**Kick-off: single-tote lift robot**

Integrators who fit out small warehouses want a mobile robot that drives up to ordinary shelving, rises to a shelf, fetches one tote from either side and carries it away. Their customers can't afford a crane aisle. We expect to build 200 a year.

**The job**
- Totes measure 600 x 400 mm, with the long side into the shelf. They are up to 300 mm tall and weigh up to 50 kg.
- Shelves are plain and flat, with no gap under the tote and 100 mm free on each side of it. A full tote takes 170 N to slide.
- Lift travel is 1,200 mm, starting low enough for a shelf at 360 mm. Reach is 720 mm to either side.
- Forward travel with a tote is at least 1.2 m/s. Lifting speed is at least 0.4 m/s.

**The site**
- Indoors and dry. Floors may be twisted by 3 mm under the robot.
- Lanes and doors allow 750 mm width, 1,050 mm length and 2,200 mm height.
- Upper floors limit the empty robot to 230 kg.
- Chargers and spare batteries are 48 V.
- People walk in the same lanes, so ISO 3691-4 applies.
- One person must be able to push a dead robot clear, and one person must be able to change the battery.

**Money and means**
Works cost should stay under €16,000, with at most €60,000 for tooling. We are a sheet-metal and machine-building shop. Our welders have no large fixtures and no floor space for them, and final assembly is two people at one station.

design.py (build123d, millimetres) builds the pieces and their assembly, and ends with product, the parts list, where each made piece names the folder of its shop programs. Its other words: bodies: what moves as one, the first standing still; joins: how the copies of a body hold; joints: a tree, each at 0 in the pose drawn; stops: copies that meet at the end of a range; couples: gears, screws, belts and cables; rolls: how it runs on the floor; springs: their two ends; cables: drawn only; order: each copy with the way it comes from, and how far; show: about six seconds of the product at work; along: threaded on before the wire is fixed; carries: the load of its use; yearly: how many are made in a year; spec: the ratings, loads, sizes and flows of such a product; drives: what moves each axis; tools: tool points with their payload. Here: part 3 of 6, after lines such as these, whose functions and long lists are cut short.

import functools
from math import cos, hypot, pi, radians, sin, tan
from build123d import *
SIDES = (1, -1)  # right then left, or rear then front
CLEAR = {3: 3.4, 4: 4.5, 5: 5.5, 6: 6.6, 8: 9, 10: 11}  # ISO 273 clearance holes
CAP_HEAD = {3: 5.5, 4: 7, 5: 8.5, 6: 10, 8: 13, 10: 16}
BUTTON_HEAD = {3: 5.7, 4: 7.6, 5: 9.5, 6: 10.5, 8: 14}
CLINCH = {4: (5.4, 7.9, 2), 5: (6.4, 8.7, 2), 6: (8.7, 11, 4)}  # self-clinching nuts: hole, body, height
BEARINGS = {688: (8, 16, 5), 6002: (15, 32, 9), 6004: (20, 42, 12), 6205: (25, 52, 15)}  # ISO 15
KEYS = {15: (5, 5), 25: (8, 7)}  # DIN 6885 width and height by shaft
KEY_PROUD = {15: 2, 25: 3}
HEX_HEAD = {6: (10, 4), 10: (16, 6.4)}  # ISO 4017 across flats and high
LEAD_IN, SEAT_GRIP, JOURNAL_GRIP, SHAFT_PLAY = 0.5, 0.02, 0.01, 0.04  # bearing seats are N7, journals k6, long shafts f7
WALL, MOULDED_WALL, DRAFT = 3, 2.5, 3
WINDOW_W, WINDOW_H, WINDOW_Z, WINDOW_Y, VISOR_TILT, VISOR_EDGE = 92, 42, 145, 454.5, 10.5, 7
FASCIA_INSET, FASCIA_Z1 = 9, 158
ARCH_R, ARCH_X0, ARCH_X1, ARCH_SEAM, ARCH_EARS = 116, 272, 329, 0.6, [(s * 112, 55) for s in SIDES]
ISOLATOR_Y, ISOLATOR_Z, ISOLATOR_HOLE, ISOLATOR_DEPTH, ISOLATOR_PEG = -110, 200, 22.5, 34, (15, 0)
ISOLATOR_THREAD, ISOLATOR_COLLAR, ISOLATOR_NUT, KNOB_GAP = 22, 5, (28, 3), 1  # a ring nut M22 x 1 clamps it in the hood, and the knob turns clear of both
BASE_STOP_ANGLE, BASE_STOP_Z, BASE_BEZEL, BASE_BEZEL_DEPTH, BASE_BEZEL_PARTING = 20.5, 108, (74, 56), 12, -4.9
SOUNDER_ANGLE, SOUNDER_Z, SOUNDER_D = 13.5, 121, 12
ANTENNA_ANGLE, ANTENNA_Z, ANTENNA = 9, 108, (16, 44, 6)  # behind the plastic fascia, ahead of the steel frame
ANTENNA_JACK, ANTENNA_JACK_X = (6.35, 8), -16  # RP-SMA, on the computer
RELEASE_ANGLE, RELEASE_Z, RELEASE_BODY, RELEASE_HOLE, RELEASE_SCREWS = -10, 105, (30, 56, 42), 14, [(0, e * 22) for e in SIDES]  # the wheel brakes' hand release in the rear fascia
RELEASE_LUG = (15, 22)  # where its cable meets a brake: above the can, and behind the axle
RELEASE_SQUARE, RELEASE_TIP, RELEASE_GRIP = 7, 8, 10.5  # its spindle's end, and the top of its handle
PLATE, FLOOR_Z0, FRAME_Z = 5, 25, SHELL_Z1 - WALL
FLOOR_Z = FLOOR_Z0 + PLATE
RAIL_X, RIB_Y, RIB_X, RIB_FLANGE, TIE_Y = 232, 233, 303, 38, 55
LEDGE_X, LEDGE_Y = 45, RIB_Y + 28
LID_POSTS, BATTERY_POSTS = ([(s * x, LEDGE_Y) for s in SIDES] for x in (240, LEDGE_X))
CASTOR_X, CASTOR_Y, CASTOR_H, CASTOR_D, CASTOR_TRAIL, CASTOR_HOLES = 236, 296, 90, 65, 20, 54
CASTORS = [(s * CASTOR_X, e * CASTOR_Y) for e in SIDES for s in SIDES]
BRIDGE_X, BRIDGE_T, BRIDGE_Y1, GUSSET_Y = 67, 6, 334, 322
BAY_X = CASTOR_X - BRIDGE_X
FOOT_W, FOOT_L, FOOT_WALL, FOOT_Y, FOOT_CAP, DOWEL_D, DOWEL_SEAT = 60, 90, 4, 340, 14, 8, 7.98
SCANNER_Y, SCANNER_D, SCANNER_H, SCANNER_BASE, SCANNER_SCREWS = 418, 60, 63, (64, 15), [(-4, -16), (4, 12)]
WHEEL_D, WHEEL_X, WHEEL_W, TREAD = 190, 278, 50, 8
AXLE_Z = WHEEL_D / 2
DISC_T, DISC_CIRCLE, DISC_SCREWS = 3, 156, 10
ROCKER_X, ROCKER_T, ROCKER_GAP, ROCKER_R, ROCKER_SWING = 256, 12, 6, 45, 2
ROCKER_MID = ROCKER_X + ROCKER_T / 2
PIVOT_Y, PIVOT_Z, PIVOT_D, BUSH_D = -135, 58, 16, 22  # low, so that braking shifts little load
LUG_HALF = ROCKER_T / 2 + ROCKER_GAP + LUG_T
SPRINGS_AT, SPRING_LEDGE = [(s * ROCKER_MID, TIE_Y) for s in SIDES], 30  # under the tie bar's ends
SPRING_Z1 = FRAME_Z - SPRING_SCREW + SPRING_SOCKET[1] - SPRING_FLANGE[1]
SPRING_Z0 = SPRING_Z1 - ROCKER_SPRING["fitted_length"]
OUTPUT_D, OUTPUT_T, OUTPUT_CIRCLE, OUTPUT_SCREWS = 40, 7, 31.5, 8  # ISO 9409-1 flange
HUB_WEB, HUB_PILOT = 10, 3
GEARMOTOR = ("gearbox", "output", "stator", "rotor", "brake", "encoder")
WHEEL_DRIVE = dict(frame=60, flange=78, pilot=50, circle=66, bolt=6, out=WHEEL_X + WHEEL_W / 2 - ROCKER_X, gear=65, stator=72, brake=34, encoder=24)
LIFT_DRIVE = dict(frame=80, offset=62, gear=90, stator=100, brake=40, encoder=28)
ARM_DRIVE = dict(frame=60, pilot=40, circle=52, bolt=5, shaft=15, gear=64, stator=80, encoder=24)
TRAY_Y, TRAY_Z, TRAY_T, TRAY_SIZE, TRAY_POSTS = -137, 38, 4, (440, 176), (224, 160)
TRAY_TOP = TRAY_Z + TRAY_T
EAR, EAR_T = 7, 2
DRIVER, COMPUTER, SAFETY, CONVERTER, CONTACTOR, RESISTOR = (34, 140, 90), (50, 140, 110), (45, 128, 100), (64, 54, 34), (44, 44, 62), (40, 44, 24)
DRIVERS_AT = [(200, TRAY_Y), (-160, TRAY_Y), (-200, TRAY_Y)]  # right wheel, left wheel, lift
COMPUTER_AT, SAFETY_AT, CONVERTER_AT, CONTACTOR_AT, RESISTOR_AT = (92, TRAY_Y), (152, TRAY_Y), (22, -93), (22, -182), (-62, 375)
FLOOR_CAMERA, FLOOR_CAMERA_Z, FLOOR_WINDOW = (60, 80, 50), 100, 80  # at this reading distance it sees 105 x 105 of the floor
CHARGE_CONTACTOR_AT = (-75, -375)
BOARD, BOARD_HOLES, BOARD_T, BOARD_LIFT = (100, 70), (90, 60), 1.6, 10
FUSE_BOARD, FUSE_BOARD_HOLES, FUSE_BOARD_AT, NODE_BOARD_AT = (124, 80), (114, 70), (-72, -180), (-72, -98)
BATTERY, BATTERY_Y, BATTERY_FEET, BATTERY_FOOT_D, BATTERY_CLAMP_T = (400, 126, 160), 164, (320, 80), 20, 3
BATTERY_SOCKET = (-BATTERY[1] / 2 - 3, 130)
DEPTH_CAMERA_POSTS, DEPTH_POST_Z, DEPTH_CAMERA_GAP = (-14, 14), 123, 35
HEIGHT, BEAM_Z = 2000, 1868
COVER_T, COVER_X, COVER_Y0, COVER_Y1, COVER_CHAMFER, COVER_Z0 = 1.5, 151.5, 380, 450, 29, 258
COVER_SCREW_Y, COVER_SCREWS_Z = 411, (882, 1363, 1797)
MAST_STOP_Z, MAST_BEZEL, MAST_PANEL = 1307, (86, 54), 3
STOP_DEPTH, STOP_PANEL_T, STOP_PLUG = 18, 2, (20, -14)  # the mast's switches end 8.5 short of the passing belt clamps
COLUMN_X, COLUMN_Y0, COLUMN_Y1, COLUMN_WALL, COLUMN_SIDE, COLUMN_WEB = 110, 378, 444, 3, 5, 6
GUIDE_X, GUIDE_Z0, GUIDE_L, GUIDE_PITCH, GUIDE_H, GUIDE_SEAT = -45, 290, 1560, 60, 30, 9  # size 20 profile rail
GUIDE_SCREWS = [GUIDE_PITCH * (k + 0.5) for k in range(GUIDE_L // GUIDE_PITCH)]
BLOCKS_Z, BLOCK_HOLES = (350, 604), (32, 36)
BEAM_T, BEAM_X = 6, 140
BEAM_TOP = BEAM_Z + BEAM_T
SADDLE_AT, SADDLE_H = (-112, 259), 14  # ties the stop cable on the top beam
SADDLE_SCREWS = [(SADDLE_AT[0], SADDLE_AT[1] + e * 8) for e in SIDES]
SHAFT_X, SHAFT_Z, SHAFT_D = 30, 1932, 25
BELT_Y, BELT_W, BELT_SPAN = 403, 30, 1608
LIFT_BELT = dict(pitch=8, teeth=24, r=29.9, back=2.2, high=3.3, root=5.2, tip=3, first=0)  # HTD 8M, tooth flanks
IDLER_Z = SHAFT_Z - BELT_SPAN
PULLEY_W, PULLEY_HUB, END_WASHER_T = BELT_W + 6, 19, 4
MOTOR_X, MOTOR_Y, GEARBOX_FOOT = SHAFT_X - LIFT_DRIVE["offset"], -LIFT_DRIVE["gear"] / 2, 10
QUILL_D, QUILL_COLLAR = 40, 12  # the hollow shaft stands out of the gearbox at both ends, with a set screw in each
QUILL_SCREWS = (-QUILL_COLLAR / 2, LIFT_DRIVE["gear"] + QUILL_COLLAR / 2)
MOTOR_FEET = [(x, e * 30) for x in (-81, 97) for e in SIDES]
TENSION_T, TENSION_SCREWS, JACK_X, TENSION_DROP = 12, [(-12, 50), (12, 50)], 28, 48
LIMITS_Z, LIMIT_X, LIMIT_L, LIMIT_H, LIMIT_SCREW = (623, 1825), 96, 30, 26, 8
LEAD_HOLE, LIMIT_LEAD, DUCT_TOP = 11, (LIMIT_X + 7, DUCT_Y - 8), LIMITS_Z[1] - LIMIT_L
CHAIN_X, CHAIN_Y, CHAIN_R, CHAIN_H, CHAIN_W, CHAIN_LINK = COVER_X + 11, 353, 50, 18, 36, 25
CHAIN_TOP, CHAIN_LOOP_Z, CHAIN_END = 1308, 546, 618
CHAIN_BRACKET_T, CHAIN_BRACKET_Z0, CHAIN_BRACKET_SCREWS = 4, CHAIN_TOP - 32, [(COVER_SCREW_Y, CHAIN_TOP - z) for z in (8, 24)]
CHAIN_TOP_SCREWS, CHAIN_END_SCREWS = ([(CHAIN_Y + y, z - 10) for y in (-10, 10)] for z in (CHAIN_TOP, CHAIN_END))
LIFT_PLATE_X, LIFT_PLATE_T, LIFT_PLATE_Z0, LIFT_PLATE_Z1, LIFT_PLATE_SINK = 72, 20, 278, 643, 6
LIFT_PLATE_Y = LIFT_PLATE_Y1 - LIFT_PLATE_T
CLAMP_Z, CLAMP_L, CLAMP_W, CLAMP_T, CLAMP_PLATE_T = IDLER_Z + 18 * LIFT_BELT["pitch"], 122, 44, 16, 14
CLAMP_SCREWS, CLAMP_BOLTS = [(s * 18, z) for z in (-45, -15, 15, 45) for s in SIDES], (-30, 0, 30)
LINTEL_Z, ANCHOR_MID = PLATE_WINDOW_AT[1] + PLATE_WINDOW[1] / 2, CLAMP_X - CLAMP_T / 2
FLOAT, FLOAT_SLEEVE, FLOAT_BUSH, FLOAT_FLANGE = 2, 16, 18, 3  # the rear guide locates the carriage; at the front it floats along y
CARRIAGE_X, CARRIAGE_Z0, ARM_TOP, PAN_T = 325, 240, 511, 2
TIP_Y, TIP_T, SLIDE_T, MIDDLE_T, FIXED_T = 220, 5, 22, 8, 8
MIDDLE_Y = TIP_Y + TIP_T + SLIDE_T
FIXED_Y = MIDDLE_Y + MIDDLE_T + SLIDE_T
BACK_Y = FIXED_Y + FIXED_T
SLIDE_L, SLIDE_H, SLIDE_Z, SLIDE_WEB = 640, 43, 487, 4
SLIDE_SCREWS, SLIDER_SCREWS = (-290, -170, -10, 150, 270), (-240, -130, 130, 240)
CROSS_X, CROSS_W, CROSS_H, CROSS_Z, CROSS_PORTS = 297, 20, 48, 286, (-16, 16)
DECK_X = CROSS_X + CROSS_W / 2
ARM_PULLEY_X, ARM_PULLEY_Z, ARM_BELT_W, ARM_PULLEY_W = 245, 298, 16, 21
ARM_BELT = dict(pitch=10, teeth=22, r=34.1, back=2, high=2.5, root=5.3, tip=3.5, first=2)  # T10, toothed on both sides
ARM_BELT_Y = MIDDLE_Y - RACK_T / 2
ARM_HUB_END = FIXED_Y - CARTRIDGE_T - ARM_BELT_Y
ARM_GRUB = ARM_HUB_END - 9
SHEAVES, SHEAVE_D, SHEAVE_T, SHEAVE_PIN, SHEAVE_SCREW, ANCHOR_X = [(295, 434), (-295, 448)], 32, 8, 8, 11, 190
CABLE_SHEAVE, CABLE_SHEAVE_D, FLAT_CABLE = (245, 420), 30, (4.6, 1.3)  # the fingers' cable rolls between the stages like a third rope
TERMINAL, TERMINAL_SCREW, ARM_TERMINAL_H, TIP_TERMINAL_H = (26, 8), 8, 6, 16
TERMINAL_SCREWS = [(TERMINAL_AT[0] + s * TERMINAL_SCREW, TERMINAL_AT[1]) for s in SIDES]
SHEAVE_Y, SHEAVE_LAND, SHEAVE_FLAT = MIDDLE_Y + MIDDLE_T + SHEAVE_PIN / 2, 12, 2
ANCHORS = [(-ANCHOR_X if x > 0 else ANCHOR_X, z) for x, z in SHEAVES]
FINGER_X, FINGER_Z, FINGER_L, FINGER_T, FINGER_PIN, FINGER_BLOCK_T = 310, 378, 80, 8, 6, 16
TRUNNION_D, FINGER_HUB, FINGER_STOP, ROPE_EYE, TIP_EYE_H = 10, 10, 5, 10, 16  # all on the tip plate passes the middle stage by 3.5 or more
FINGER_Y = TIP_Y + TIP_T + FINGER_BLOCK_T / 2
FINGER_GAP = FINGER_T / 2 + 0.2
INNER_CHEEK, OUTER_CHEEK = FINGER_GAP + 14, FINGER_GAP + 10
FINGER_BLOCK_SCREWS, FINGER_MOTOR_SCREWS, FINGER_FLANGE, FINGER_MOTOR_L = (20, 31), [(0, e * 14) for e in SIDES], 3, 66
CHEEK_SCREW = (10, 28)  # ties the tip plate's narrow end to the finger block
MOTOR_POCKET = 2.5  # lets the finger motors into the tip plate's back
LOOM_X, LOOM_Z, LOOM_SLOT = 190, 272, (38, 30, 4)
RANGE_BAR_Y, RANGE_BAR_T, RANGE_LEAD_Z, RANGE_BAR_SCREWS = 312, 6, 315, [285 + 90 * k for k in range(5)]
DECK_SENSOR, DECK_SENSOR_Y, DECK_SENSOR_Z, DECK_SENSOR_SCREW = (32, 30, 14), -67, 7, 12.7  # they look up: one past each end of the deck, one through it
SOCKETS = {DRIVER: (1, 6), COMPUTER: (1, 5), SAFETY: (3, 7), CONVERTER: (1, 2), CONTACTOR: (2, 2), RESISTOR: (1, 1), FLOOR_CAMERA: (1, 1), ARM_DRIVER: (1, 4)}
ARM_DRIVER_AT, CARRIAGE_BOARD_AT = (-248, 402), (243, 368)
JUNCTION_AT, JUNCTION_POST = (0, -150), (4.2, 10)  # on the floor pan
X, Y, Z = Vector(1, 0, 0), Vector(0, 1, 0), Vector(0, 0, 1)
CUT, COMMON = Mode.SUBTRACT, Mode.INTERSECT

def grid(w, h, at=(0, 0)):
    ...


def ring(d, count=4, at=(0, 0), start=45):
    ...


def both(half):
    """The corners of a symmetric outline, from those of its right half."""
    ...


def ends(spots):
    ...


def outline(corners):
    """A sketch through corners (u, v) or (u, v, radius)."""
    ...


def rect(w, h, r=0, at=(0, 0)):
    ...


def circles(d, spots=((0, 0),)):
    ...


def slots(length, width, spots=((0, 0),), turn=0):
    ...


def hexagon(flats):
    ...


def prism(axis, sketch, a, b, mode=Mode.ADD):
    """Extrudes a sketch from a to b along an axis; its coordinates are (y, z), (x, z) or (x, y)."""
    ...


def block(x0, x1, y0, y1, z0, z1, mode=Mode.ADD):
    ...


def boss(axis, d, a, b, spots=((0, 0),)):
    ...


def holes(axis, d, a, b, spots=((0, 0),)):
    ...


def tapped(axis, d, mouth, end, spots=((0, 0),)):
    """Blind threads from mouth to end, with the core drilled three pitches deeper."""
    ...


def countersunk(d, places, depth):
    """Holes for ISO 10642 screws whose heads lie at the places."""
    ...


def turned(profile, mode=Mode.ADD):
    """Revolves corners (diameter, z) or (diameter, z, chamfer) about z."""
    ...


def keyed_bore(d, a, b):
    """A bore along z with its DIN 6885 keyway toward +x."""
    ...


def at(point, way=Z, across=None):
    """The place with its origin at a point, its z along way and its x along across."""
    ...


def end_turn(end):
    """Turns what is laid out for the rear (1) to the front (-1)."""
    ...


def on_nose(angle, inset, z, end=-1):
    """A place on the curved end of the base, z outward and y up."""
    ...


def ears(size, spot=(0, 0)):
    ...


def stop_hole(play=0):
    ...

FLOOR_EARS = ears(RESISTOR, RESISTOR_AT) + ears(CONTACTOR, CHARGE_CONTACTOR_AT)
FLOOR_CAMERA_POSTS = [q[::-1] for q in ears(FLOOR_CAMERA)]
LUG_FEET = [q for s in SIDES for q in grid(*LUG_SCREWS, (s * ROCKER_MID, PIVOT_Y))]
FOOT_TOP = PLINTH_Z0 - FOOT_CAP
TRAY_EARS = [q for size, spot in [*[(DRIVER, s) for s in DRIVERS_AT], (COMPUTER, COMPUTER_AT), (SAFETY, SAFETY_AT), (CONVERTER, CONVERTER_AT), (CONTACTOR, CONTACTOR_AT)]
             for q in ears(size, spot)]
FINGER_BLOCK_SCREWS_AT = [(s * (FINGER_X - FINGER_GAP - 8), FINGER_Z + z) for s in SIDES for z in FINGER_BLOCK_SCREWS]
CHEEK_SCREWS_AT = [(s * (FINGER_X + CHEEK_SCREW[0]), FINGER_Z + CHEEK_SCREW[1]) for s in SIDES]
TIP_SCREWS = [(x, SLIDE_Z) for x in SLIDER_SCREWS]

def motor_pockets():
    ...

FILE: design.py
def make_tip_plate():
    low, slot = FINGER_Z - 12, FINGER_Z + FINGER_L + 3
    half = [(250, 385, 8), (266, low, 8), (FINGER_X - 5, low), (FINGER_X - 5, slot, 2), (FINGER_X + 5, slot, 2), (FINGER_X + 5, low), (CARRIAGE_X, low, 2), (CARRIAGE_X, ARM_TOP, 3)]
    pockets = motor_pockets()
    with BuildPart() as p:
        prism("y", outline(both(half)), 0, TIP_T)
        for pocket in pockets:
            prism("y", pocket, TIP_T - MOTOR_POCKET, TIP_T, CUT)
        holes("y", 3, 0, TIP_T, TERMINAL_SCREWS)
        countersunk(5, [at((x, 0, z), -Y) for x, z in TIP_SCREWS + ANCHORS], TIP_T)
        countersunk(4, [at((x, 0, z), -Y) for x, z in FINGER_BLOCK_SCREWS_AT], TIP_T)
        countersunk(3, [at((x, 0, z), -Y) for x, z in CHEEK_SCREWS_AT], TIP_T)
    return p.part


def make_sheave():
    """Runs on a ball bearing, between the edges of its window."""
    h, d, (_, seat, w) = SHEAVE_T / 2, SHEAVE_D, BEARINGS[688]
    with BuildPart() as p:
        turned([(seat - 3, -h), (d + 2, -h), (d + 2, -1), (d - 1.6, -1), (d - 1.6, 1), (d + 2, 1), (d + 2, h),
                (seat - 2 * SEAT_GRIP, h, LEAD_IN), (seat - 2 * SEAT_GRIP, -w / 2), (seat - 3, -w / 2)])
    return p.part


def make_cable_sheave():
    h, g, rim, floor = SHEAVE_T / 2, FLAT_CABLE[0] / 2 + 0.2, CABLE_SHEAVE_D + 2, CABLE_SHEAVE_D - FLAT_CABLE[1] - 0.1
    with BuildPart() as p:
        turned([(SHEAVE_PIN + 0.1, -h), (rim, -h), (rim, -g), (floor, -g), (floor, g), (rim, g), (rim, h), (SHEAVE_PIN + 0.1, h)])
    return p.part


def make_sheave_pin():
    with BuildPart() as p:
        boss("z", SHEAVE_PIN, -16, 16)
        for e in SIDES:
            block(-5, 5, SHEAVE_PIN / 2 - SHEAVE_FLAT, 5, e * SHEAVE_LAND / 2, e * 16, CUT)
        holes("y", CLEAR[3], -5, 5, [(0, e * SHEAVE_SCREW) for e in SIDES])
    return p.part


ROPE_OUT = SHEAVE_Y + SHEAVE_D / 2


def rope_anchor(bore, groove, high):
    """The rope's eye lies in the groove."""
    d = ROPE_EYE + 3
    with BuildPart() as p:
        turned([(bore, 0), (d, 0), (d, groove - 1), (ROPE_EYE, groove - 1), (ROPE_EYE, groove + 1), (d, groove + 1), (d, high), (bore, high)])
    return p.part


FIXED_ANCHOR_H = FIXED_Y - ROPE_OUT + 3


def make_fixed_anchor():
    """Clamped in a slot, which sets the rope's tension."""
    return rope_anchor(CLEAR[5], FIXED_Y - ROPE_OUT, FIXED_ANCHOR_H)


def make_tip_anchor():
    return rope_anchor(5, TIP_EYE_H, TIP_EYE_H + 2)


def make_finger_block():
    """Built about the finger's pivot; its cheeks take the pull of the tote."""
    h, g, a, b = FINGER_BLOCK_T / 2, FINGER_GAP, -INNER_CHEEK, OUTER_CHEEK
    with BuildPart() as p:
        prism("y", outline([(a, -19), (b, -19), (b, 36), (g, 36), (g, -13, 3.5), (-g, -13, 3.5), (-g, 36), (a, 36)]), -h, h)
        holes("x", TRUNNION_D, a, b)
        holes("y", 3, -h, h, [CHEEK_SCREW])
        tapped("x", 3, a, a + 8, FINGER_MOTOR_SCREWS)
        holes("y", 4, -h, h, [(-g - 8, z) for z in FINGER_BLOCK_SCREWS])
        holes("z", 3, -19, -FINGER_HUB, [(0, e * FINGER_STOP) for e in SIDES])  # the outer one takes the stop screw
    return p.part


def make_finger():
    """Upright, its heel stands on the stop screw, so it can't lean toward the middle stage."""
    r = FINGER_HUB
    with BuildPart() as p:
        prism("x", outline([(-r, -r, r), (FINGER_STOP + 1, -r, 1), (r, -4, 3), *both([(r, 9, 4), (5, 20, 4), (5, FINGER_L, 4)])]), -FINGER_T / 2, FINGER_T / 2)
        holes("x", TRUNNION_D, -FINGER_T, FINGER_T)
        holes("y", 4, 0, r)
    return p.part


def make_trunnion():
    """Carries the finger in both cheeks, so that the motor's shaft passes only torque. The set screw goes through it."""
    d, z0, z1 = TRUNNION_D - 0.05, 0.2, INNER_CHEEK + OUTER_CHEEK - 0.2
    with BuildPart() as p:
        turned([(FINGER_PIN, z0), (d, z0, LEAD_IN), (d, z1, LEAD_IN), (FINGER_PIN, z1)])
        holes("x", 4.1, 0, d, [(0, INNER_CHEEK)])
    return p.part


# ---------------------------------------------------------------- standard parts
def screw(d, length, head, socket, top):
    with BuildPart() as p:
        turned([(0, -length), (d, -length, min(0.12 * d, 0.6)), *head, (0, top)])
        prism("z", hexagon(socket), top - 0.4 * d, top, CUT)
    return p.part


@functools.cache
def make_cap_screw(d, length):
    return screw(d, length, [(d, 0), (CAP_HEAD[d], 0), (CAP_HEAD[d], d, 0.1 * d)], 0.8 * d, d)


@functools.cache
def make_button_screw(d, length):
    k = BUTTON_HEAD[d]
    return screw(d, length, [(d, 0), (k, 0), (k, 0.08 * d), (0.9 * k, 0.22 * d), (0.42 * k, 0.55 * d)], 0.6 * d, 0.55 * d)


@functools.cache
def make_flat_screw(d, length):
    return screw(d, length, [(d, -0.62 * d), (2.24 * d, 0)], 0.6 * d, 0)


@functools.cache
def make_set_screw(d, length):
    return screw(d, length, [(d, 0)], d / 2, 0)


def make_hex_screw(d, length):
    flats, high = HEX_HEAD[d]
    with BuildPart() as p:
        turned([(0, -length), (d, -length, 0.6), (d, 0), (0, 0)])
        prism("z", hexagon(flats), 0, high)
    return p.part


def make_nut(d, locking=False):
    flats, high = {5: (8, 4.7), 6: (10, 5.2), 8: (13, 6.8)}[d]
    with BuildPart() as p:
        prism("z", hexagon(flats), 0, high)
        if locking:
            turned([(0, high), (0.94 * flats, high), (0.8 * flats, high + 0.3 * d), (0, high + 0.3 * d)])
        holes("z", d, 0, 2 * high)
    return p.part


def make_clinch_nut(d):
    shank, body, high = CLINCH[d]
    with BuildPart() as p:
        turned([(d, -0.9), (shank, -0.9), (shank, 0), (body, 0), (body, high), (d, high)])
    return p.part


def make_washer(bore, d, t):
    with BuildPart() as p:
        turned([(bore, 0), (d, 0), (d, t), (bore, t)])
    return p.part


def make_dowel():
    with BuildPart() as p:
        turned([(0, 0), (DOWEL_D, 0, 0.8), (DOWEL_D, 20, 0.8), (0, 20)])
    return p.part


def make_e_clip():
    with BuildPart() as p:
        turned([(12, 0), (23, 0), (23, 1.3), (12, 1.3)])
        block(0, 12, -5.1, 5.1, 0, 1.3, CUT)
    return p.part


def make_inner_ring(number):
    d, outside, w = BEARINGS[number]
    return make_washer(d, d + 0.32 * (outside - d), w)


def make_outer_ring(number):
    d, outside, w = BEARINGS[number]
    race = d + 0.32 * (outside - d) + 0.1
    with BuildPart() as p:
        turned([(race, 0), (outside, 0, 0.3), (outside, w, 0.3), (race, w)])
    return p.part


def make_key(shaft_d, length):
    """Lies on top of a shaft along y."""
    top = shaft_d / 2 + KEY_PROUD[shaft_d]
    with BuildPart() as p:
        prism("z", slots(length, KEYS[shaft_d][0], turn=90), top - KEYS[shaft_d][1], top)
    return p.part


def make_standoff(d, length, tail):
    with BuildPart() as p:
        prism("z", hexagon(5.5 if d == 3 else 10), 0, length)
        boss("z", d, -tail, 0)
        holes("z", d, length - min(length - 1, 12), length)
    return p.part


# ---------------------------------------------------------------- bought drives
def make_wheel_gearbox():
    """z = 0 lies on the rocker. Its nose holds the two bearings that carry the wheel."""
    s = WHEEL_DRIVE
    f, back, nose, pilot = s["frame"], -s["gear"], s["out"] - OUTPUT_T - 0.05, s["pilot"] - 0.04
    with BuildPart() as p:
        turned([(30.04, nose), (pilot, nose, LEAD_IN), (pilot, 0), (s["flange"], 0, LEAD_IN), (s["flange"], -10), (f, -10), (f, back), (0, back), (0, -20), (30.04, -20)])
        prism("z", rect(f, f, 6), back, back + f / 3)
        holes("z", 16, back, 0)
        holes("z", 0.7 * f, back + f / 3, -16)
        holes("z", s["bolt"], -10, 0, ring(s["circle"]))
    return p.part


def make_wheel_output():
    """Planet carrier and output flange."""
    f, out = WHEEL_DRIVE["frame"], WHEEL_DRIVE["out"]
    back = f / 3 - WHEEL_DRIVE["gear"] + 0.05
    with BuildPart() as p:
        turned([(0, out), (OUTPUT_D - 0.02, out, LEAD_IN), (OUTPUT_D - 0.02, out - OUTPUT_T), (30, out - OUTPUT_T), (30, -16.05), (0.7 * f - 1, -16.05),
                (0.7 * f - 1, back), (13, back), (13, back + 16), (0, back + 16)])
        holes("z", 5, out - 6.5, out, ring(OUTPUT_CIRCLE, OUTPUT_SCREWS))
    return p.part


def make_lift_gearbox():
    """Built about the motor, with y down; z = 0 is its free face."""
    s, r = LIFT_DRIVE, SHAFT_Z - BEAM_TOP
    back, x, h = -s["gear"], -s["offset"], s["frame"] / 2
    with BuildPart() as p:
        prism("z", outline([(h, r), (h, -h - 2, 8), (x + 10, -r, 30), (x - r, -r, 50), (x - r, r)]), back, 0)
        block(x - r - 18, h + 18, r - GEARBOX_FOOT, r, back, 0)
        holes("y", CLEAR[6], r - GEARBOX_FOOT, r, [(MOTOR_X - u, MOTOR_Y - v) for u, v in MOTOR_FEET])
        for spot, journal, wheel in (((x, 0), QUILL_D + 0.06, 110), ((0, 0), 12.06, 20)):
            holes("z", journal, back, 0, [spot])
            holes("z", wheel, back + 33, -33, [spot])
    return p.part


def make_lift_output():
    n = LIFT_DRIVE["gear"]
    with BuildPart() as p:
        boss("z", QUILL_D, -QUILL_COLLAR, n + QUILL_COLLAR)
        boss("z", 109, 33.05, n - 33.05)
        keyed_bore(SHAFT_D, -QUILL_COLLAR, n + QUILL_COLLAR)
        holes("y", 6, 0, QUILL_D, [(0, z) for z in QUILL_SCREWS])
    return p.part


def motor_can(size, z0, z1):
    f = size["frame"]
    prism("z", outline(both([(f / 2 - 8, -f / 2), (f / 2, 8 - f / 2), (f / 2, f / 2 - 8), (f / 2 - 8, f / 2)])), z0, z1)


def motor_socket(size, z):
    block(size["frame"] / 2 - 6, size["frame"] / 2 + 12, -10, 10, z - 9, z + 9)


def motor_stack(size):
    """Where the stator, the brake and the encoder end."""
    stator = -size["gear"] - size["stator"]
    return stator, stator - size["brake"], stator - size["brake"] - size["encoder"]


def make_stator(size):
    z0, z1 = motor_stack(size)[0], -size["gear"]
    with BuildPart() as p:
        motor_can(size, z0, z1)
        motor_socket(size, z0 + 14)
        holes("z", 12.06, z0, z1)
        holes("z", size["frame"] / 2 + 1, z0 + 10, z1 - 10)
    return p.part


def make_rotor(size, crank=False):
    """Pinion, magnet drum, brake disc and encoder disc on one shaft, which may run on through the gearbox to a hexagon for a hand crank."""
    f, (a, b, _) = size["frame"], motor_stack(size)
    top = 0 if crank else f / 3 - size["gear"] + 15
    discs = [(f / 2, -size["gear"] - 10.05, a + 10.05), (0.7 * f, a - 4, a - 8), (f / 2, b - 6, b - 8)]
    with BuildPart() as p:
        turned([(0, top), (12, top), *[q for d, u, v in discs for q in ((12, u), (d, u), (d, v), (12, v))], (12, b - 10), (0, b - 10)])
        if crank:
            prism("z", hexagon(10), 0, 14)
    return p.part


def make_brake(size, lever=False):
    """Freed by a hand lever, or else by a cable that pulls a cam lever; its sheath stops on either of two lugs."""
    (a, b, _), h, (up, back) = motor_stack(size), size["frame"] / 2, RELEASE_LUG
    with BuildPart() as p:
        motor_can(size, b, a)
        if lever:
            boss("y", 8, -h - 18, -h, [(0, (a + b) / 2)])
        else:
            for y in (2 - back, 0, back - 2):
                prism("y", slots(2 * up + 10, 10, [(h, (a + b) / 2)]), y - 2, y + 2)
        holes("z", 14, b, a)
        holes("z", 1.4 * h + 2, a - 8.2, a - 3.8)
    return p.part


def make_encoder(size):
    _, b, c = motor_stack(size)
    with BuildPart() as p:
        turned([(0, b), (size["frame"] - 4, b), (size["frame"] - 4, c, 3), (0, c)])
        motor_socket(size, b - 11)
        holes("z", size["frame"] / 2 + 4, b - 12, b)
    return p.part


def make_arm_gearmotor():
    """Right-angle gearbox on z = 0, with the servo and its encoder along +y."""
    s = ARM_DRIVE
    f, mid = s["frame"], s["gear"] / 2
    with BuildPart() as p:
        prism("z", rect(f, f, 4), 0, s["gear"])
        boss("z", s["pilot"] - 0.04, -3, 0)
        boss("y", f - 6, f / 2, f, [(0, mid)])
        prism("y", rect(f, f, 10, (0, mid)), f, f + s["stator"])
        boss("y", f - 6, f + s["stator"], f + s["stator"] + s["encoder"], [(0, mid)])
        block(-f / 2 - 10, -f / 2 + 4, f + 56, f + 76, mid - 9, mid + 9)
        holes("z", 24.06, -3, s["gear"])
        holes("z", 42, 16, s["gear"] - 16)
        holes("z", s["bolt"], 0, 12, ring(s["circle"]))
    return p.part


def make_arm_quill():
    """The gear wheel is gripped on it by cup springs and a ring nut at its outer end, which set the torque at which it slips."""
    n = ARM_DRIVE["gear"]
    with BuildPart() as p:
        turned([(0, 0), (24, 0), (24, n + 1), (40, n + 1), (40, n + 2), (30, n + 5), (36, n + 5), (36, n + 12, 1), (0, n + 12)])
        boss("z", 41, 16.05, n - 16.05)
        holes("z", 5, n + 5, n + 12, ring(36))
        keyed_bore(ARM_DRIVE["shaft"], 0, n + 12)
    return p.part


def make_finger_motor():
    with BuildPart() as p:
        turned([(0, 0), (20, 0), (20, -30), (19, -30), (19, -FINGER_MOTOR_L, 1), (0, -FINGER_MOTOR_L)])
        prism("z", slots(35, 20, turn=90), -FINGER_FLANGE, 0)
        holes("z", FINGER_PIN + 0.02, -8, 0)
        holes("z", 10, -12, -7)
        holes("z", CLEAR[3], -FINGER_FLANGE, 0, FINGER_MOTOR_SCREWS)
    return p.part


def make_finger_shaft():
    d, end = FINGER_PIN - 0.04, INNER_CHEEK + OUTER_CHEEK - 1
    with BuildPart() as p:
        turned([(0, -11.95), (9, -11.95), (9, -7.05), (d, -7.05), (d, end, 0.4), (0, end)])
        block(2.5, 4, -3, 3, INNER_CHEEK - 3, INNER_CHEEK + 3, CUT)
    return p.part


def make_castor_plate():
    with BuildPart() as p:
        prism("z", rect(70, 70, 6), CASTOR_H - 4, CASTOR_H)
        turned([(0, CASTOR_H - 4), (40, CASTOR_H - 4), (40, CASTOR_H - 11), (14, CASTOR_H - 11), (14, CASTOR_H - 18), (22, CASTOR_H - 18), (22, CASTOR_H - 21), (0, CASTOR_H - 21)])
        holes("z", CLEAR[6], CASTOR_H - 4, CASTOR_H, grid(CASTOR_HOLES, CASTOR_HOLES))
    return p.part


def make_castor_fork():
    top, hub = CASTOR_H - 11.05, (CASTOR_TRAIL, CASTOR_D / 2)
    with BuildPart() as p:
        prism("x", outline([(-14, top), (-14, top - 12), (hub[0] - 5, hub[1] - 10, 6), (hub[0] + 11, hub[1] - 10, 6), (20, top)]), -17, 17)
        block(-14, 14, -40, 60, 0, top - 6.9, CUT)
        boss("z", 44, top - 6.9, top)
        holes("z", 14.08, top - 7, top)
        boss("x", 10, -19, 19, [hub])
    return p.part


def make_castor_wheel():
    with BuildPart() as p:
        turned([(10.08, -13.9), (22, -13.9), (22, -12.5), (CASTOR_D, -12.5, 2), (CASTOR_D, 12.5, 2), (22, 12.5), (22, 13.9), (10.08, 13.9)])
    return p.part


def make_buffer(high, tail):
    with BuildPart() as p:
        turned([(0, -tail), (6, -tail), (6, 0), (24, 0), (22, high, 2), (0, high)])
    return p.part


def make_float_bush():
    with BuildPart() as p:
        turned([(FLOAT_SLEEVE, 0), (FLOAT_BUSH + 0.04, 0, LEAD_IN), (FLOAT_BUSH + 0.04, FIXED_T), (FLOAT_SLEEVE, FIXED_T)])
    return p.part


# ---------------------------------------------------------------- bought guides, belts and chain
def make_guide_rail():
    """z = 0 lies on its seat, y runs up it."""
    spots = [(0, y) for y in GUIDE_SCREWS]
    with BuildPart() as p:
        prism("y", rail_section(0), 0, GUIDE_L)
        holes("z", 6, 0, 18, spots)
        holes("z", 9.5, GUIDE_SEAT, 18, spots)
        block(-7.1, 7.1, 0, GUIDE_L, 17.2, 18, CUT)
    return p.part


def make_rail_strip():
    """Covers the rail's screws, which would let dirt under the wipers."""
    with BuildPart() as p:
        block(-7, 7, 0, GUIDE_L, 17.2, 17.5)
    return p.part


def rail_section(play):
    return outline(both([(x + play, z) for x, z in ((10, 0), (10, 6), (7.5, 8.5), (7.5, 11), (10, 13.5), (10, 17.5 + play))]))


def make_guide_block():
    with BuildPart() as p:
        block(-22, 22, -25, 25, 4.6, GUIDE_H)
        block(-21, 21, -38, 38, 5, GUIDE_H - 1)
        prism("y", rail_section(0.04), -40, 40, CUT)
        holes("z", 5, GUIDE_H - 7, GUIDE_H, grid(*BLOCK_HOLES))
    return p.part


def slider_section(play):
    return outline(both([(x + play, z) for x, z in ((13, 7), (13, 9), (16.5, 12.5), (13, 16), (13, SLIDE_T))]))


def make_slide_channel():
    half = SLIDE_L / 2
    with BuildPart() as p:
        block(-half, half, -SLIDE_H / 2, SLIDE_H / 2, 0, SLIDE_T - 3)
        prism("x", slider_section(0.05), -half, half, CUT)
        block(-half, half, -13.05, 13.05, SLIDE_WEB, 8, CUT)
        countersunk(5, [Pos(x, 0, SLIDE_WEB) for x in SLIDE_SCREWS], SLIDE_WEB)
    return p.part


def make_slider():
    with BuildPart() as p:
        prism("x", slider_section(0), -SLIDE_L / 2, SLIDE_L / 2)
        holes("z", 12, 0, SLIDE_T, [(x, 0) for x in SLIDE_SCREWS])
        holes("z", 5, 0, SLIDE_T, [(x, 0) for x in SLIDER_SCREWS])
    return p.part


def belt_side(belt, span, r, high):
    """One face of a belt round wheels at the origin and at x = span, with teeth that stand high from radius r."""
    p, half = belt["pitch"], belt["teeth"] // 2
    tooth = [(-belt["root"] / 2, 0), (-belt["tip"] / 2, high), (belt["tip"] / 2, high), (belt["root"] / 2, 0)]
    lap = span + half * p

    def spot(s, rise):
        a = max(s % lap - span, 0) / (half * p) * pi
        x, y = min(s % lap, span) + (r + rise) * sin(a), -(r + rise) * cos(a)
        return (x, y) if 0 <= s < lap else (span - x, -y)

    return outline([spot(belt["first"] + k * p + u, rise) for k in range(2 * lap // p) for u, rise in tooth])


def make_lift_belt():
    b = LIFT_BELT  # an open length whose ends meet in the clamp, set to 800 N, which keeps its return taut at the peak pull; drawn closed
    with BuildPart() as p:
        prism("z", slots(BELT_SPAN + 2 * (b["r"] + b["back"]), 2 * (b["r"] + b["back"]), [(BELT_SPAN / 2, 0)]) - belt_side(b, BELT_SPAN, b["r"], -b["high"]), -BELT_W / 2, BELT_W / 2)
    return p.part


def make_arm_belt():
    b, span = ARM_BELT, 2 * ARM_PULLEY_X
    with BuildPart() as p:
        prism("z", belt_side(b, span, b["r"] + b["back"], b["high"]) - belt_side(b, span, b["r"], -b["high"]), -ARM_BELT_W / 2, ARM_BELT_W / 2)
    return p.part


def make_belt_clamp():
    """Built about the belt's back; it holds seven teeth of each end."""
    b, half = LIFT_BELT, CLAMP_L / 2
    land, deep = b["back"], b["back"] + b["high"] + 0.1
    groove = [(land, -b["root"] / 2 - 0.05), (deep, -b["tip"] / 2), (deep, b["tip"] / 2), (land, b["root"] / 2 + 0.05)]
    teeth = [(x, k * b["pitch"] + z) for k in range(-7, 8) for x, z in groove]
    with BuildPart() as p:
        prism("y", outline([(land, -half), *teeth, (land, half), (CLAMP_PLATE_T, half), (CLAMP_PLATE_T, -half)]), -CLAMP_W / 2, CLAMP_W / 2)
        holes("x", CLEAR[4], 0, CLAMP_PLATE_T, CLAMP_SCREWS)
    return p.part


def toothed_rim(belt, width, flange_d=0):
    """A timing pulley about z = 0, in step with its belt."""
    r, deep = belt["r"], belt["r"] - belt["high"] - 0.1
    groove = [(-belt["root"] / 2 - 0.1, r), (-belt["tip"] / 2 - 0.1, deep), (belt["tip"] / 2 + 0.1, deep), (belt["root"] / 2 + 0.1, r)]
    turns = [(2 * pi * (k + (belt["first"] + u) / belt["pitch"]) / belt["teeth"], v) for k in range(belt["teeth"]) for u, v in groove]
    prism("z", outline([(v * cos(a), v * sin(a)) for a, v in turns]), -width / 2, width / 2)
    for e in SIDES if flange_d else ():
        boss("z", flange_d, e * width / 2, e * (width / 2 - 1.5))


def make_lift_pulley():
    end = PULLEY_W / 2 + PULLEY_HUB
    with BuildPart() as p:
        toothed_rim(LIFT_BELT, PULLEY_W, 67)
        turned([(0, 0), (45, 0), (45, end - 7), (32, end - 7), (32, end), (0, end)])
        keyed_bore(SHAFT_D, -PULLEY_W, end)
    return p.part


def make_arm_pulley():
    """It has no flanges, so the belt slides on from the side; the idler's flanges guide it."""
    with BuildPart() as p:
        toothed_rim(ARM_BELT, ARM_PULLEY_W)
        turned([(0, 0), (35, 0), (35, ARM_HUB_END - 2), (20, ARM_HUB_END - 2), (20, ARM_HUB_END), (0, ARM_HUB_END)])
        keyed_bore(ARM_DRIVE["shaft"], -ARM_PULLEY_W, ARM_HUB_END)
        holes("x", 5, 0, 18, [(0, ARM_GRUB)])
    return p.part


def make_coupling():
    """Slit along y, with four screws across the slit. Slackened, it lets the two arms be set level with each other."""
    screws = [(y, 12) for y in (-19, -9, 9, 19)]
    with BuildPart() as p:
        prism("y", circles(34) - circles(ARM_DRIVE["shaft"] - SHAFT_PLAY), -25, 25)
        block(-0.8, 0.8, -25, 25, 0, 17, CUT)
        holes("x", 7.5, 4, 17, screws)
        boss("x", 4, -1, 4, screws)
        boss("x", 6, 4, 8, screws)
    return p.part


def make_arm_idler():
    _, d, w = BEARINGS[6002]
    with BuildPart() as p:
        toothed_rim(ARM_BELT, ARM_PULLEY_W, 73)
        holes("z", d - SEAT_GRIP, -w, ARM_PULLEY_W)
        holes("z", d - 5, -ARM_PULLEY_W, 0)
    return p.part


def chain_links(x, z0, z1):
    """A straight, hollow run of cable chain with a gap between its links' crossbars."""
    prism("z", rect(CHAIN_H, CHAIN_W, at=(x, 0)) - rect(CHAIN_H - 4, CHAIN_W - 6, at=(x, 0)), z0, z1)
    gaps = [(0, z) for z in range(z0 + 12, z1 - 30, CHAIN_LINK)]
    prism("x", slots(CHAIN_W - 8, 10, gaps), x - CHAIN_H, x + CHAIN_H, CUT)
    holes("y", 6, -CHAIN_W, CHAIN_W, [(x, z) for _, z in gaps])


def make_chain_fixed_run():
    with BuildPart() as p:
        chain_links(0, CHAIN_LOOP_Z, CHAIN_TOP)
        block(0, CHAIN_H, 3 - CHAIN_W / 2, CHAIN_W / 2 - 3, CHAIN_TOP - 20, CHAIN_TOP, CUT)
        countersunk(3, [at((2 - CHAIN_H / 2, y - CHAIN_Y, z), X) for y, z in CHAIN_TOP_SCREWS], 2)
    return p.part


def make_chain_moving_run():
    centre = (CHAIN_R, CHAIN_LOOP_Z)

    def hoop(depth):
        return circles(2 * CHAIN_R + depth, [centre]) - circles(2 * CHAIN_R - depth, [centre])

    with BuildPart() as p:
        prism("y", hoop(CHAIN_H), -CHAIN_W / 2, CHAIN_W / 2)
        prism("y", hoop(CHAIN_H - 4), 3 - CHAIN_W / 2, CHAIN_W / 2 - 3, CUT)
        holes("y", 6, -CHAIN_W, CHAIN_W, ring(2 * CHAIN_R, 12, centre, 15))
        block(-CHAIN_H, 3 * CHAIN_R, -CHAIN_W, CHAIN_W, CHAIN_LOOP_Z, CHAIN_TOP, CUT)
        block(-CHAIN_H, 2.5 - CHAIN_H / 2, 3 - CHAIN_W / 2, CHAIN_W / 2 - 3, 0, CHAIN_TOP, CUT)  # open where it laps the fixed run
        chain_links(2 * CHAIN_R, CHAIN_LOOP_Z, CHAIN_END)
        block(2 * CHAIN_R - CHAIN_H, 2 * CHAIN_R, 3 - CHAIN_W / 2, CHAIN_W / 2 - 3, CHAIN_END - 20, CHAIN_END, CUT)
        holes("x", CLEAR[4], 2 * CHAIN_R, 3 * CHAIN_R, [(y - CHAIN_Y, z) for y, z in CHAIN_END_SCREWS])
    return p.part


def make_trunking():
    with BuildPart() as p:
        prism("z", rect(22, 10, 1) - rect(20, 8), CHAIN_BRACKET_Z0, BEAM_TOP)
        block(-10, 10, -5, 0, CHAIN_TOP + 4, CHAIN_TOP + 80, CUT)
        holes("y", 4, -5, 0, [(6, BEAM_Z - 14)])
    return p.part


def make_sensor_duct():
    with BuildPart() as p:
        prism("z", rect(35, 10, 1) - rect(33, 8), LIMITS_Z[0] + LIMIT_L / 2 + 1, DUCT_TOP)
    return p.part

def make_cable_bush(hole, length, head=1.5):
    with BuildPart() as p:
        turned([(hole - 1.6, -length), (hole + 0.4, -length, 0.4), (hole + 0.4, 0), (hole + 3, 0), (hole + 3, head), (hole - 1.6, head, 0.6)])
    return p.part


def make_slot_grommet():
    def rim(more):
        w, h, r = LOOM_SLOT
        return rect(w + 2 * more, h + 2 * more, r + more)

    with BuildPart() as p:
        prism("z", rim(0.2), -FIXED_T, 0)
        prism("z", rim(1.5), 0, 1.5)
        prism("z", rim(-0.8), -FIXED_T, 1.5, CUT)
    return p.part


# ---------------------------------------------------------------- bought electrics
def socket_spots(size):
    across, along = SOCKETS.get(size, (0, 0))
    return [(size[0] * ((i + 0.5) / across - 0.5), size[1] * ((k + 0.5) / along - 0.5)) for i in range(across) for k in range(along)]


def make_boxed(size, fins=0, lenses=(), lens_below=False):
    """A cased unit on two ears, with plug sockets on top, cooling fins along one side, or lenses."""
    w, length, h = size
    with BuildPart() as p:
        prism("z", rect(w, length, 2), 0, h)
        prism("z", rect(min(w, 24), length + 4 * EAR - 4, 2), 0, EAR_T)
        holes("z", CLEAR[4], 0, EAR_T, ears(size))
        for spot in socket_spots(size):
            prism("z", rect(14, 16, 1, spot) - rect(11, 13, at=spot), h, h + 4)
        if fins:
            prism("x", slots(h - 12, 4, [(length * ((k + 1) / (fins + 1) - 0.5), h / 2) for k in range(fins)], 90), w / 2 - 5, w / 2, CUT)
        for y, d in lenses:
            holes("z", d, *((0, 3) if lens_below else (h - 1.5, h)), [(0, y)])
    return p.part


def make_computer():
    """Its radio's jack looks forward, through the front rib's window."""
    case, (d, length), face = make_boxed(COMPUTER, 12), ANTENNA_JACK, -COMPUTER[1] / 2
    with BuildPart() as p:
        add(case)
        boss("y", d, face - length, face, [(ANTENNA_JACK_X, ANTENNA_Z - TRAY_TOP)])
    return p.part


def make_antenna():
    """Bonded upright to the inside of the fascia, whose outside is z = 0."""
    w, h, t = ANTENNA
    with BuildPart() as p:
        prism("z", rect(w, h, 3), -WALL - t, -WALL - 0.1)
    return p.part


def make_battery():
    w, length, h = BATTERY
    with BuildPart() as p:
        prism("y", outline(both([(w / 2, 0), (w / 2, h, 4)])), -length / 2, length / 2)
        for e in SIDES:
            block(-60, 60, e * 25, e * 34, h, h + 6)  # handles, folded flat
        boss("z", BATTERY_FOOT_D, 1 - PLATE, 0, grid(*BATTERY_FEET))
        prism("y", rect(56, 24, 3, (0, BATTERY_SOCKET[1])), BATTERY_SOCKET[0], 0)  # keyed power, charge and data socket
    return p.part


def make_scanner():
    """Its foot is z = 0."""
    d, h = SCANNER_D, SCANNER_H
    with BuildPart() as p:
        turned([(0, 0), (d, 0), (d, -22), (d - 4, -24), (d - 4, -h, 2), (0, -h)])
        prism("z", rect(SCANNER_BASE[0], SCANNER_BASE[0], 4), -SCANNER_BASE[1], 0)
        holes("z", 4, -10, 0, both(SCANNER_SCREWS))
    return p.part


def make_depth_camera():
    with BuildPart() as p:
        prism("z", rect(88, 26, 10), 0, 25)
        prism("z", rect(44, 20, 3, (0, -19)), 0, EAR_T)
        holes("z", CLEAR[4], 0, EAR_T, [(x, DEPTH_POST_Z - WINDOW_Z) for x in DEPTH_CAMERA_POSTS])
        holes("z", 12, 23.5, 25, [(x, 0) for x in (-28, 0, 28)])
    return p.part


def make_stop_body():
    """Contact block with its side plug, and nut, on a panel whose face is z = 0."""
    t = STOP_PANEL_T
    with BuildPart() as p:
        turned([(0, -STOP_DEPTH), (22, -STOP_DEPTH), (22, -t - 5), (29, -t - 5), (29, -t), (22, -t), (22, 0), (0, 0)])
        prism("x", rect(12, 7, 1, (0, STOP_PLUG[1])), 0, STOP_PLUG[0])
        prism("z", stop_hole(0.3), -t, 0)
    return p.part


def make_stop_head():
    with BuildPart() as p:
        turned([(0, 0), (29, 0), (29, 4), (22, 4), (22, 9), (36, 9), (36, 18), (0, 18)])
        fillet(p.edges().sort_by(Axis.Z)[-1], 6)
    return p.part


def make_panel_key(hole):
    with BuildPart() as p:
        turned([(0, -20), (hole, -20, 1), (hole, -9), (hole + 0.7, -WALL - 0.2), (hole, -WALL - 0.2), (hole, 0), (hole + 3, 0), (hole + 3, 2, 0.8), (hole - 4, 2), (hole - 4, 1), (0, 1)])
    return p.part


def make_isolator():
    """A rotary switch behind the hood's wall, whose outside is z = 0; a peg takes the knob's torque."""
    with BuildPart() as p:
        prism("z", rect(36, 36, 4), -ISOLATOR_DEPTH, -WALL)
        boss("z", ISOLATOR_THREAD, -WALL, ISOLATOR_COLLAR)
        boss("z", 3.1, -WALL, -0.5, [ISOLATOR_PEG])
    return p.part


def make_isolator_nut():
    """Notched for the switch maker's socket."""
    d, high = ISOLATOR_NUT
    with BuildPart() as p:
        boss("z", d, 0, high)
        holes("z", ISOLATOR_THREAD, 0, high)
        holes("z", 2.5, 0, high, ring(d))
    return p.part


def make_isolator_knob():
    """Its skirt covers the ring nut."""
    seat, skirt = ISOLATOR_COLLAR - KNOB_GAP, ISOLATOR_NUT[0] + 2 * KNOB_GAP
    with BuildPart() as p:
        turned([(0, seat), (skirt, seat), (skirt, 0), (34, 0), (34, 6, 1), (0, 6)])
        prism("z", slots(30, 8), 6, 20)
        holes("y", 6, -4, 4, [(7, 13)])  # for a padlock
    return p.part


def make_release_housing():
    """Behind the fascia, whose outside is z = 0. A cam in it draws both brake cables, latches past centre and opens a switch."""
    w, h, deep = RELEASE_BODY
    with BuildPart() as p:
        prism("z", rect(w, h, 4), -deep, -WALL - 1)
        prism("z", rect(12, h, 2), -WALL - 1, -WALL - 0.04)
        turned([(0, -20), (20.1, -20), (20.1, -12), (10.1, -12), (10.1, 0), (0, 0)], CUT)
        holes("z", 4, -12, 0, RELEASE_SCREWS)
    return p.part


def make_release_spindle():
    with BuildPart() as p:
        turned([(0, -19.95), (20, -19.95), (20, -12.05), (10, -12.05), (10, 1), (0, 1)])
        prism("z", rect(RELEASE_SQUARE, RELEASE_SQUARE, 1), 1, RELEASE_TIP)
        holes("z", 4, -3, RELEASE_TIP)
    return p.part


def make_release_handle():
    """It is screwed onto the spindle's square from outside, and stays 3 inside the bumper."""
    with BuildPart() as p:
        turned([(0, 1), (30, 1), (30, 4, 0.8), (0, 4)])
        prism("z", slots(56, 12), 3, RELEASE_GRIP)
        prism("z", rect(RELEASE_SQUARE + 0.1, RELEASE_SQUARE + 0.1, 1), 0, RELEASE_TIP + 0.3, CUT)
        holes("z", CLEAR[4], 0, RELEASE_GRIP)
    return p.part


def make_sounder():
    """Its nose sits in the fascia's hole."""
    with BuildPart() as p:
        turned([(0, -18), (24, -18), (24, -WALL - 0.2), (SOUNDER_D - 0.1, -WALL - 0.2), (SOUNDER_D - 0.1, -0.5), (8, -0.5), (8, -6), (0, -6)])
    return p.part


def make_limit_sensor():
    """Its face is at the top of its -x side. The lower one sees the flag over the first 90 of the stroke, the upper one over the last 15."""
    with BuildPart() as p:
        prism("z", rect(34, LIMIT_L, 2, (-9, 0)), 0, LIMIT_H)
        holes("z", CLEAR[3], 0, LIMIT_H, [(0, e * LIMIT_SCREW) for e in SIDES])
    return p.part


def make_arm_sensor():
    with BuildPart() as p:
        boss("z", 8, -FIXED_T - SLIDE_T + 2, 14)
        prism("z", hexagon(13), 0, 4)
    return p.part


def make_deck_sensor():
    """z = 0 lies on the cross beam; its lens looks up along y."""
    w, h, t = DECK_SENSOR
    with BuildPart() as p:
        prism("z", rect(w, h, 2, (0, DECK_SENSOR_Z)), 0, t)
        holes("z", CLEAR[3], 0, t, both([(DECK_SENSOR_SCREW, 0)]))
        holes("y", 9, DECK_SENSOR_Z + h / 2 - 1, h, [(0, t / 2)])
    return p.part


def make_terminal(high):
    """Takes an end of the flat cable, and keeps it taut."""
    with BuildPart() as p:
        prism("z", rect(*TERMINAL, 1), 0, high)
        countersunk(3, [Pos(s * TERMINAL_SCREW, 0, high) for s in SIDES], high)
    return p.part


def make_cable_saddle():
    with BuildPart() as p:
        prism("z", rect(10, 26, 2, SADDLE_AT), 0, SADDLE_H)
        prism("x", rect(5, 2, at=(SADDLE_AT[1], SADDLE_H - 3)), -BEAM_X, 0, CUT)
        holes("z", 4, 0, 8, SADDLE_SCREWS)
    return p.part


def make_range_bar():
    z0, z1 = RANGE_BAR_SCREWS[0] - 9, RANGE_BAR_SCREWS[-1] + 15
    with BuildPart() as p:
        prism("x", outline(both([(12, z0, 2), (12, z1, 2)])), 0, RANGE_BAR_T)
        holes("x", CLEAR[4], 0, RANGE_BAR_T, [(0, z) for z in RANGE_BAR_SCREWS])
    return p.part


# ---------------------------------------------------------------- where every copy stands
def on_axle(x):
    return [at((s * x, 0, AXLE_Z), X * s, Z) for s in SIDES]


def on_pivot(x, out=1):
    return [at((s * x, PIVOT_Y, PIVOT_Z), X * (s * out), -Z) for s in SIDES]


def on_each(places, spots, z=0):
    return [place * Pos(*q, z) for place in places for q in spots]


def upright(spots, z):
    return [Pos(*q, z) for q in spots]


def twice(*places):
    """At the rear or right, and turned round to the front or left."""
    return [end_turn(e) * place for e in SIDES for place in places]


def facing(spots, y, out=1, across=Z, only=SIDES):
    """Mirrored front and rear: spots (x, z) at y, with z outward (1) or inward (-1)."""
    return [at((x, e * y, z), Y * (e * out), across) for e in only for x, z in spots]


HERE = [Location()]
SHAFT_AT, IDLER_AT = [(SHAFT_X, SHAFT_Z)], [(SHAFT_X, IDLER_Z)]
TENSION_AT = [(SHAFT_X + x, IDLER_Z + z) for x, z in TENSION_SCREWS]
ARM_SHAFT_AT, ARM_IDLER_AT = [(-ARM_PULLEY_X, ARM_PULLEY_Z)], [(ARM_PULLEY_X, ARM_PULLEY_Z)]
ARCHES = [at((s * ARCH_X0, 0, AXLE_Z), X * s, Y * s) for s in SIDES]
LIFT_MOTOR = at((MOTOR_X, MOTOR_Y, SHAFT_Z), -Y, -X)
FINGERS = twice(*[Pos(s * FINGER_X, FINGER_Y, FINGER_Z) for s in SIDES])
FINGER_MOTORS = twice(*[at((s * (FINGER_X - INNER_CHEEK), FINGER_Y, FINGER_Z), X * s, Y) for s in SIDES])
OUTER_SLIDES, INNER_SLIDES = twice(at((0, MIDDLE_Y + MIDDLE_T, SLIDE_Z), Y)), twice(at((0, MIDDLE_Y, SLIDE_Z), -Y, -X))
BASE_BEZELS = [on_nose(BASE_STOP_ANGLE, FASCIA_INSET, BASE_STOP_Z, e) for e in SIDES]
MAST_BEZELS = facing([(0, MAST_STOP_Z)], COVER_Y1 - COVER_T, across=-X)
STOPS = on_each(BASE_BEZELS, [(0, 0)], -BASE_BEZEL_DEPTH) + on_each(MAST_BEZELS, [(0, 0)], MAST_PANEL)
RELEASE = on_nose(RELEASE_ANGLE, FASCIA_INSET, RELEASE_Z, 1)
LEVEL_SCREWS = ends([(ANCHOR_MID, LIFT_PLATE_Y + LIFT_PLATE_T / 2)])
BOARD_SEATS = [*upright([FUSE_BOARD_AT, NODE_BOARD_AT], TRAY_TOP), *facing([CARRIAGE_BOARD_AT], BACK_Y, only=[-1])]
BOARD_POSTS = on_each(BOARD_SEATS[:1], grid(*FUSE_BOARD_HOLES)) + on_each(BOARD_SEATS[1:], grid(*BOARD_HOLES))
JUNCTION_POSTS = upright(grid(*BOARD_HOLES, JUNCTION_AT), CARRIAGE_Z0)
DECK_SENSORS = [*twice(at((DECK_X, DECK_SENSOR_Y, CROSS_Z), X)), at((DECK_X - CROSS_W, DECK_SENSOR_Y, CROSS_Z), -X, -Y)]
COVER_POSTS = [at((s * COLUMN_X, e * COVER_SCREW_Y, z), X * s) for e in SIDES for s in SIDES for z in COVER_SCREWS_Z]
COVER_GAP = COVER_X - COVER_T - COLUMN_X
IDLER_BEARINGS = [place * Pos(0, 0, z) for place in facing(IDLER_AT, BELT_Y, -1) for z in (-BELT_W / 2, BELT_W / 2 - BEARINGS[6004][2])]
ARM_IDLER_BEARINGS = [place * Pos(0, 0, k * BEARINGS[6002][2]) for place in facing(ARM_IDLER_AT, ARM_BELT_Y) for k in (-1, 0)]


def on_pins(spots, up=0):
    return twice(*[Pos(x, SHEAVE_Y, z + up) for x, z in spots])


def on_beams(*ys, out=0):
    return twice(*[at((DECK_X + out, y, CROSS_Z), X, -Z) for y in ys])


PLACES = {
    "Floor plate": [Pos(0, 0, FLOOR_Z0)],
    "Side rail": [Pos(RAIL_X, 0, 0), Pos(-RAIL_X - PLATE, 0, 0)],
    "Cross rib": twice(Pos(0, RIB_Y, 0)),
    "Tie bar": [Pos(0, TIE_Y, FRAME_Z - PLATE)],
    "Castor bridge": upright(CASTORS[:2], 0),
    "Bay wall": [Pos(BAY_X, 0, 0), Pos(-BAY_X - PLATE, 0, 0)],
    "Mast foot": twice(Pos(0, FOOT_Y, FLOOR_Z)),
    "Foot cap": twice(Pos(0, FOOT_Y, FOOT_TOP)),
    "Keel": twice(*HERE),
    "Gusset": [Pos(0, e * GUSSET_Y, 0) * end_turn(s) for e in SIDES for s in SIDES],
    "Bumper rail": twice(end_turn(-1)),
    **dict.fromkeys(("Castor plate", "Castor fork"), upright(CASTORS, 0)),
    "Castor wheel": [at((x, y + CASTOR_TRAIL, CASTOR_D / 2), X) for x, y in CASTORS],
    "Castor screw": [at((*q, CASTOR_H - 4), -Z) for c in CASTORS for q in grid(CASTOR_HOLES, CASTOR_HOLES, c)],
    "Rocker": [Pos(ROCKER_X, 0, 0), Pos(-ROCKER_X - ROCKER_T, 0, 0)],
    "Castor pad": [Pos(x, y, CASTOR_H) * end_turn(x) for x, y in CASTORS[2:]],
    "Pivot bush": on_pivot(ROCKER_X),
    "Pivot lug": upright(both([(ROCKER_MID, PIVOT_Y)]), PIVOT_Z),
    "Lug screw": [at((*q, FLOOR_Z0), -Z) for q in LUG_FEET],
    "Pivot pin": on_pivot(ROCKER_MID - LUG_HALF, -1),
    "Pivot clip": on_pivot(ROCKER_MID + LUG_HALF + 0.22),
    "Rocker stop": [at((s * ROCKER_MID, -LEDGE_Y, FRAME_Z - PLATE), -Z) for s in SIDES],
    "Rocker spring": upright(SPRINGS_AT, SPRING_Z0),
    "Spring seat": upright(SPRINGS_AT, SPRING_Z1),
    "Spring screw": upright(SPRINGS_AT, FRAME_Z),
    "Spring nut": [at((*q, FRAME_Z - PLATE), -Z) for q in SPRINGS_AT],
    "Gearbox screw": on_each(on_axle(ROCKER_X + ROCKER_T), ring(WHEEL_DRIVE["circle"])),
    **dict.fromkeys([f"Wheel {part}" for part in GEARMOTOR], on_axle(ROCKER_X)),
    "Wheel hub": on_axle(WHEEL_X),
    "Tyre": on_axle(WHEEL_X),
    "Hub screw": on_each(on_axle(WHEEL_X + WHEEL_W / 2 + HUB_WEB), ring(OUTPUT_CIRCLE, OUTPUT_SCREWS)),
    "Wheel disc": on_axle(WHEEL_X + WHEEL_W - DISC_T),
    "Disc screw": on_each(on_axle(WHEEL_X + WHEEL_W), ring(DISC_CIRCLE, DISC_SCREWS, start=18)),
    "Wheel arch": ARCHES,
    "Arch standoff": on_each(ARCHES, ARCH_EARS, RAIL_X + PLATE - ARCH_X0),
    "Arch screw": on_each(ARCHES, ARCH_EARS, MOULDED_WALL),
    "Plate standoff": upright(grid(*TRAY_POSTS, (0, TRAY_Y)), FLOOR_Z),
    "Electronics plate": [Pos(0, 0, TRAY_Z)],
    "Plate screw": upright(grid(*TRAY_POSTS, (0, TRAY_Y)), TRAY_TOP),
    "Servo driver": upright(DRIVERS_AT, TRAY_TOP),
    "Computer": upright([COMPUTER_AT], TRAY_TOP),
    "Safety controller": upright([SAFETY_AT], TRAY_TOP),
    "Converter": upright([CONVERTER_AT], TRAY_TOP),
    "Contactor": upright([CONTACTOR_AT], TRAY_TOP) + upright([CHARGE_CONTACTOR_AT], FLOOR_Z),
    "Braking resistor": upright([RESISTOR_AT], FLOOR_Z),
    "Floor camera standoff": upright(FLOOR_CAMERA_POSTS, FLOOR_Z),
    "Floor camera": [at((0, 0, FLOOR_CAMERA_Z), Z, Y)],
    "Unit screw": upright(TRAY_EARS, TRAY_TOP + EAR_T) + upright(FLOOR_EARS, FLOOR_Z + EAR_T) + upright(FLOOR_CAMERA_POSTS, FLOOR_CAMERA_Z + EAR_T),
    "Board standoff": BOARD_POSTS,
    "Fuse board": on_each(BOARD_SEATS[:1], [(0, 0)], BOARD_LIFT),
    "Node board": on_each(BOARD_SEATS[1:], [(0, 0)], BOARD_LIFT),
    "Board screw": on_each(BOARD_POSTS, [(0, 0)], BOARD_LIFT + BOARD_T) + on_each(JUNCTION_POSTS, [(0, 0)], JUNCTION_POST[1] + BOARD_T),
    "Battery": [Pos(0, BATTERY_Y, FLOOR_Z)],
    "Clamp standoff": upright(BATTERY_POSTS, FRAME_Z),
    "Battery clamp": [Pos(0, LEDGE_Y, FLOOR_Z + BATTERY[2])],
    "Hold-down screw": upright(BATTERY_POSTS, FLOOR_Z + BATTERY[2] + BATTERY_CLAMP_T),
    "Camera standoff": facing([(x, DEPTH_POST_Z) for x in DEPTH_CAMERA_POSTS], FOOT_Y + FOOT_L / 2, only=[-1]),
    "Depth camera": [at((0, -FOOT_Y - FOOT_L / 2 - DEPTH_CAMERA_GAP, WINDOW_Z), -Y)],
    "Camera screw": facing([(x, DEPTH_POST_Z) for x in DEPTH_CAMERA_POSTS], FOOT_Y + FOOT_L / 2 + DEPTH_CAMERA_GAP + EAR_T, only=[-1]),
    **dict.fromkeys(("Front fascia", "Front shell", "Right rear shell", "Left rear shell", "Hood", "Battery lid", "Rear column", "Front column", "Top cap",
                     "Chain bracket", "Chain trough", "Post", "Mirrored housing"), HERE),
    "Rear fascia": [end_turn(-1)],
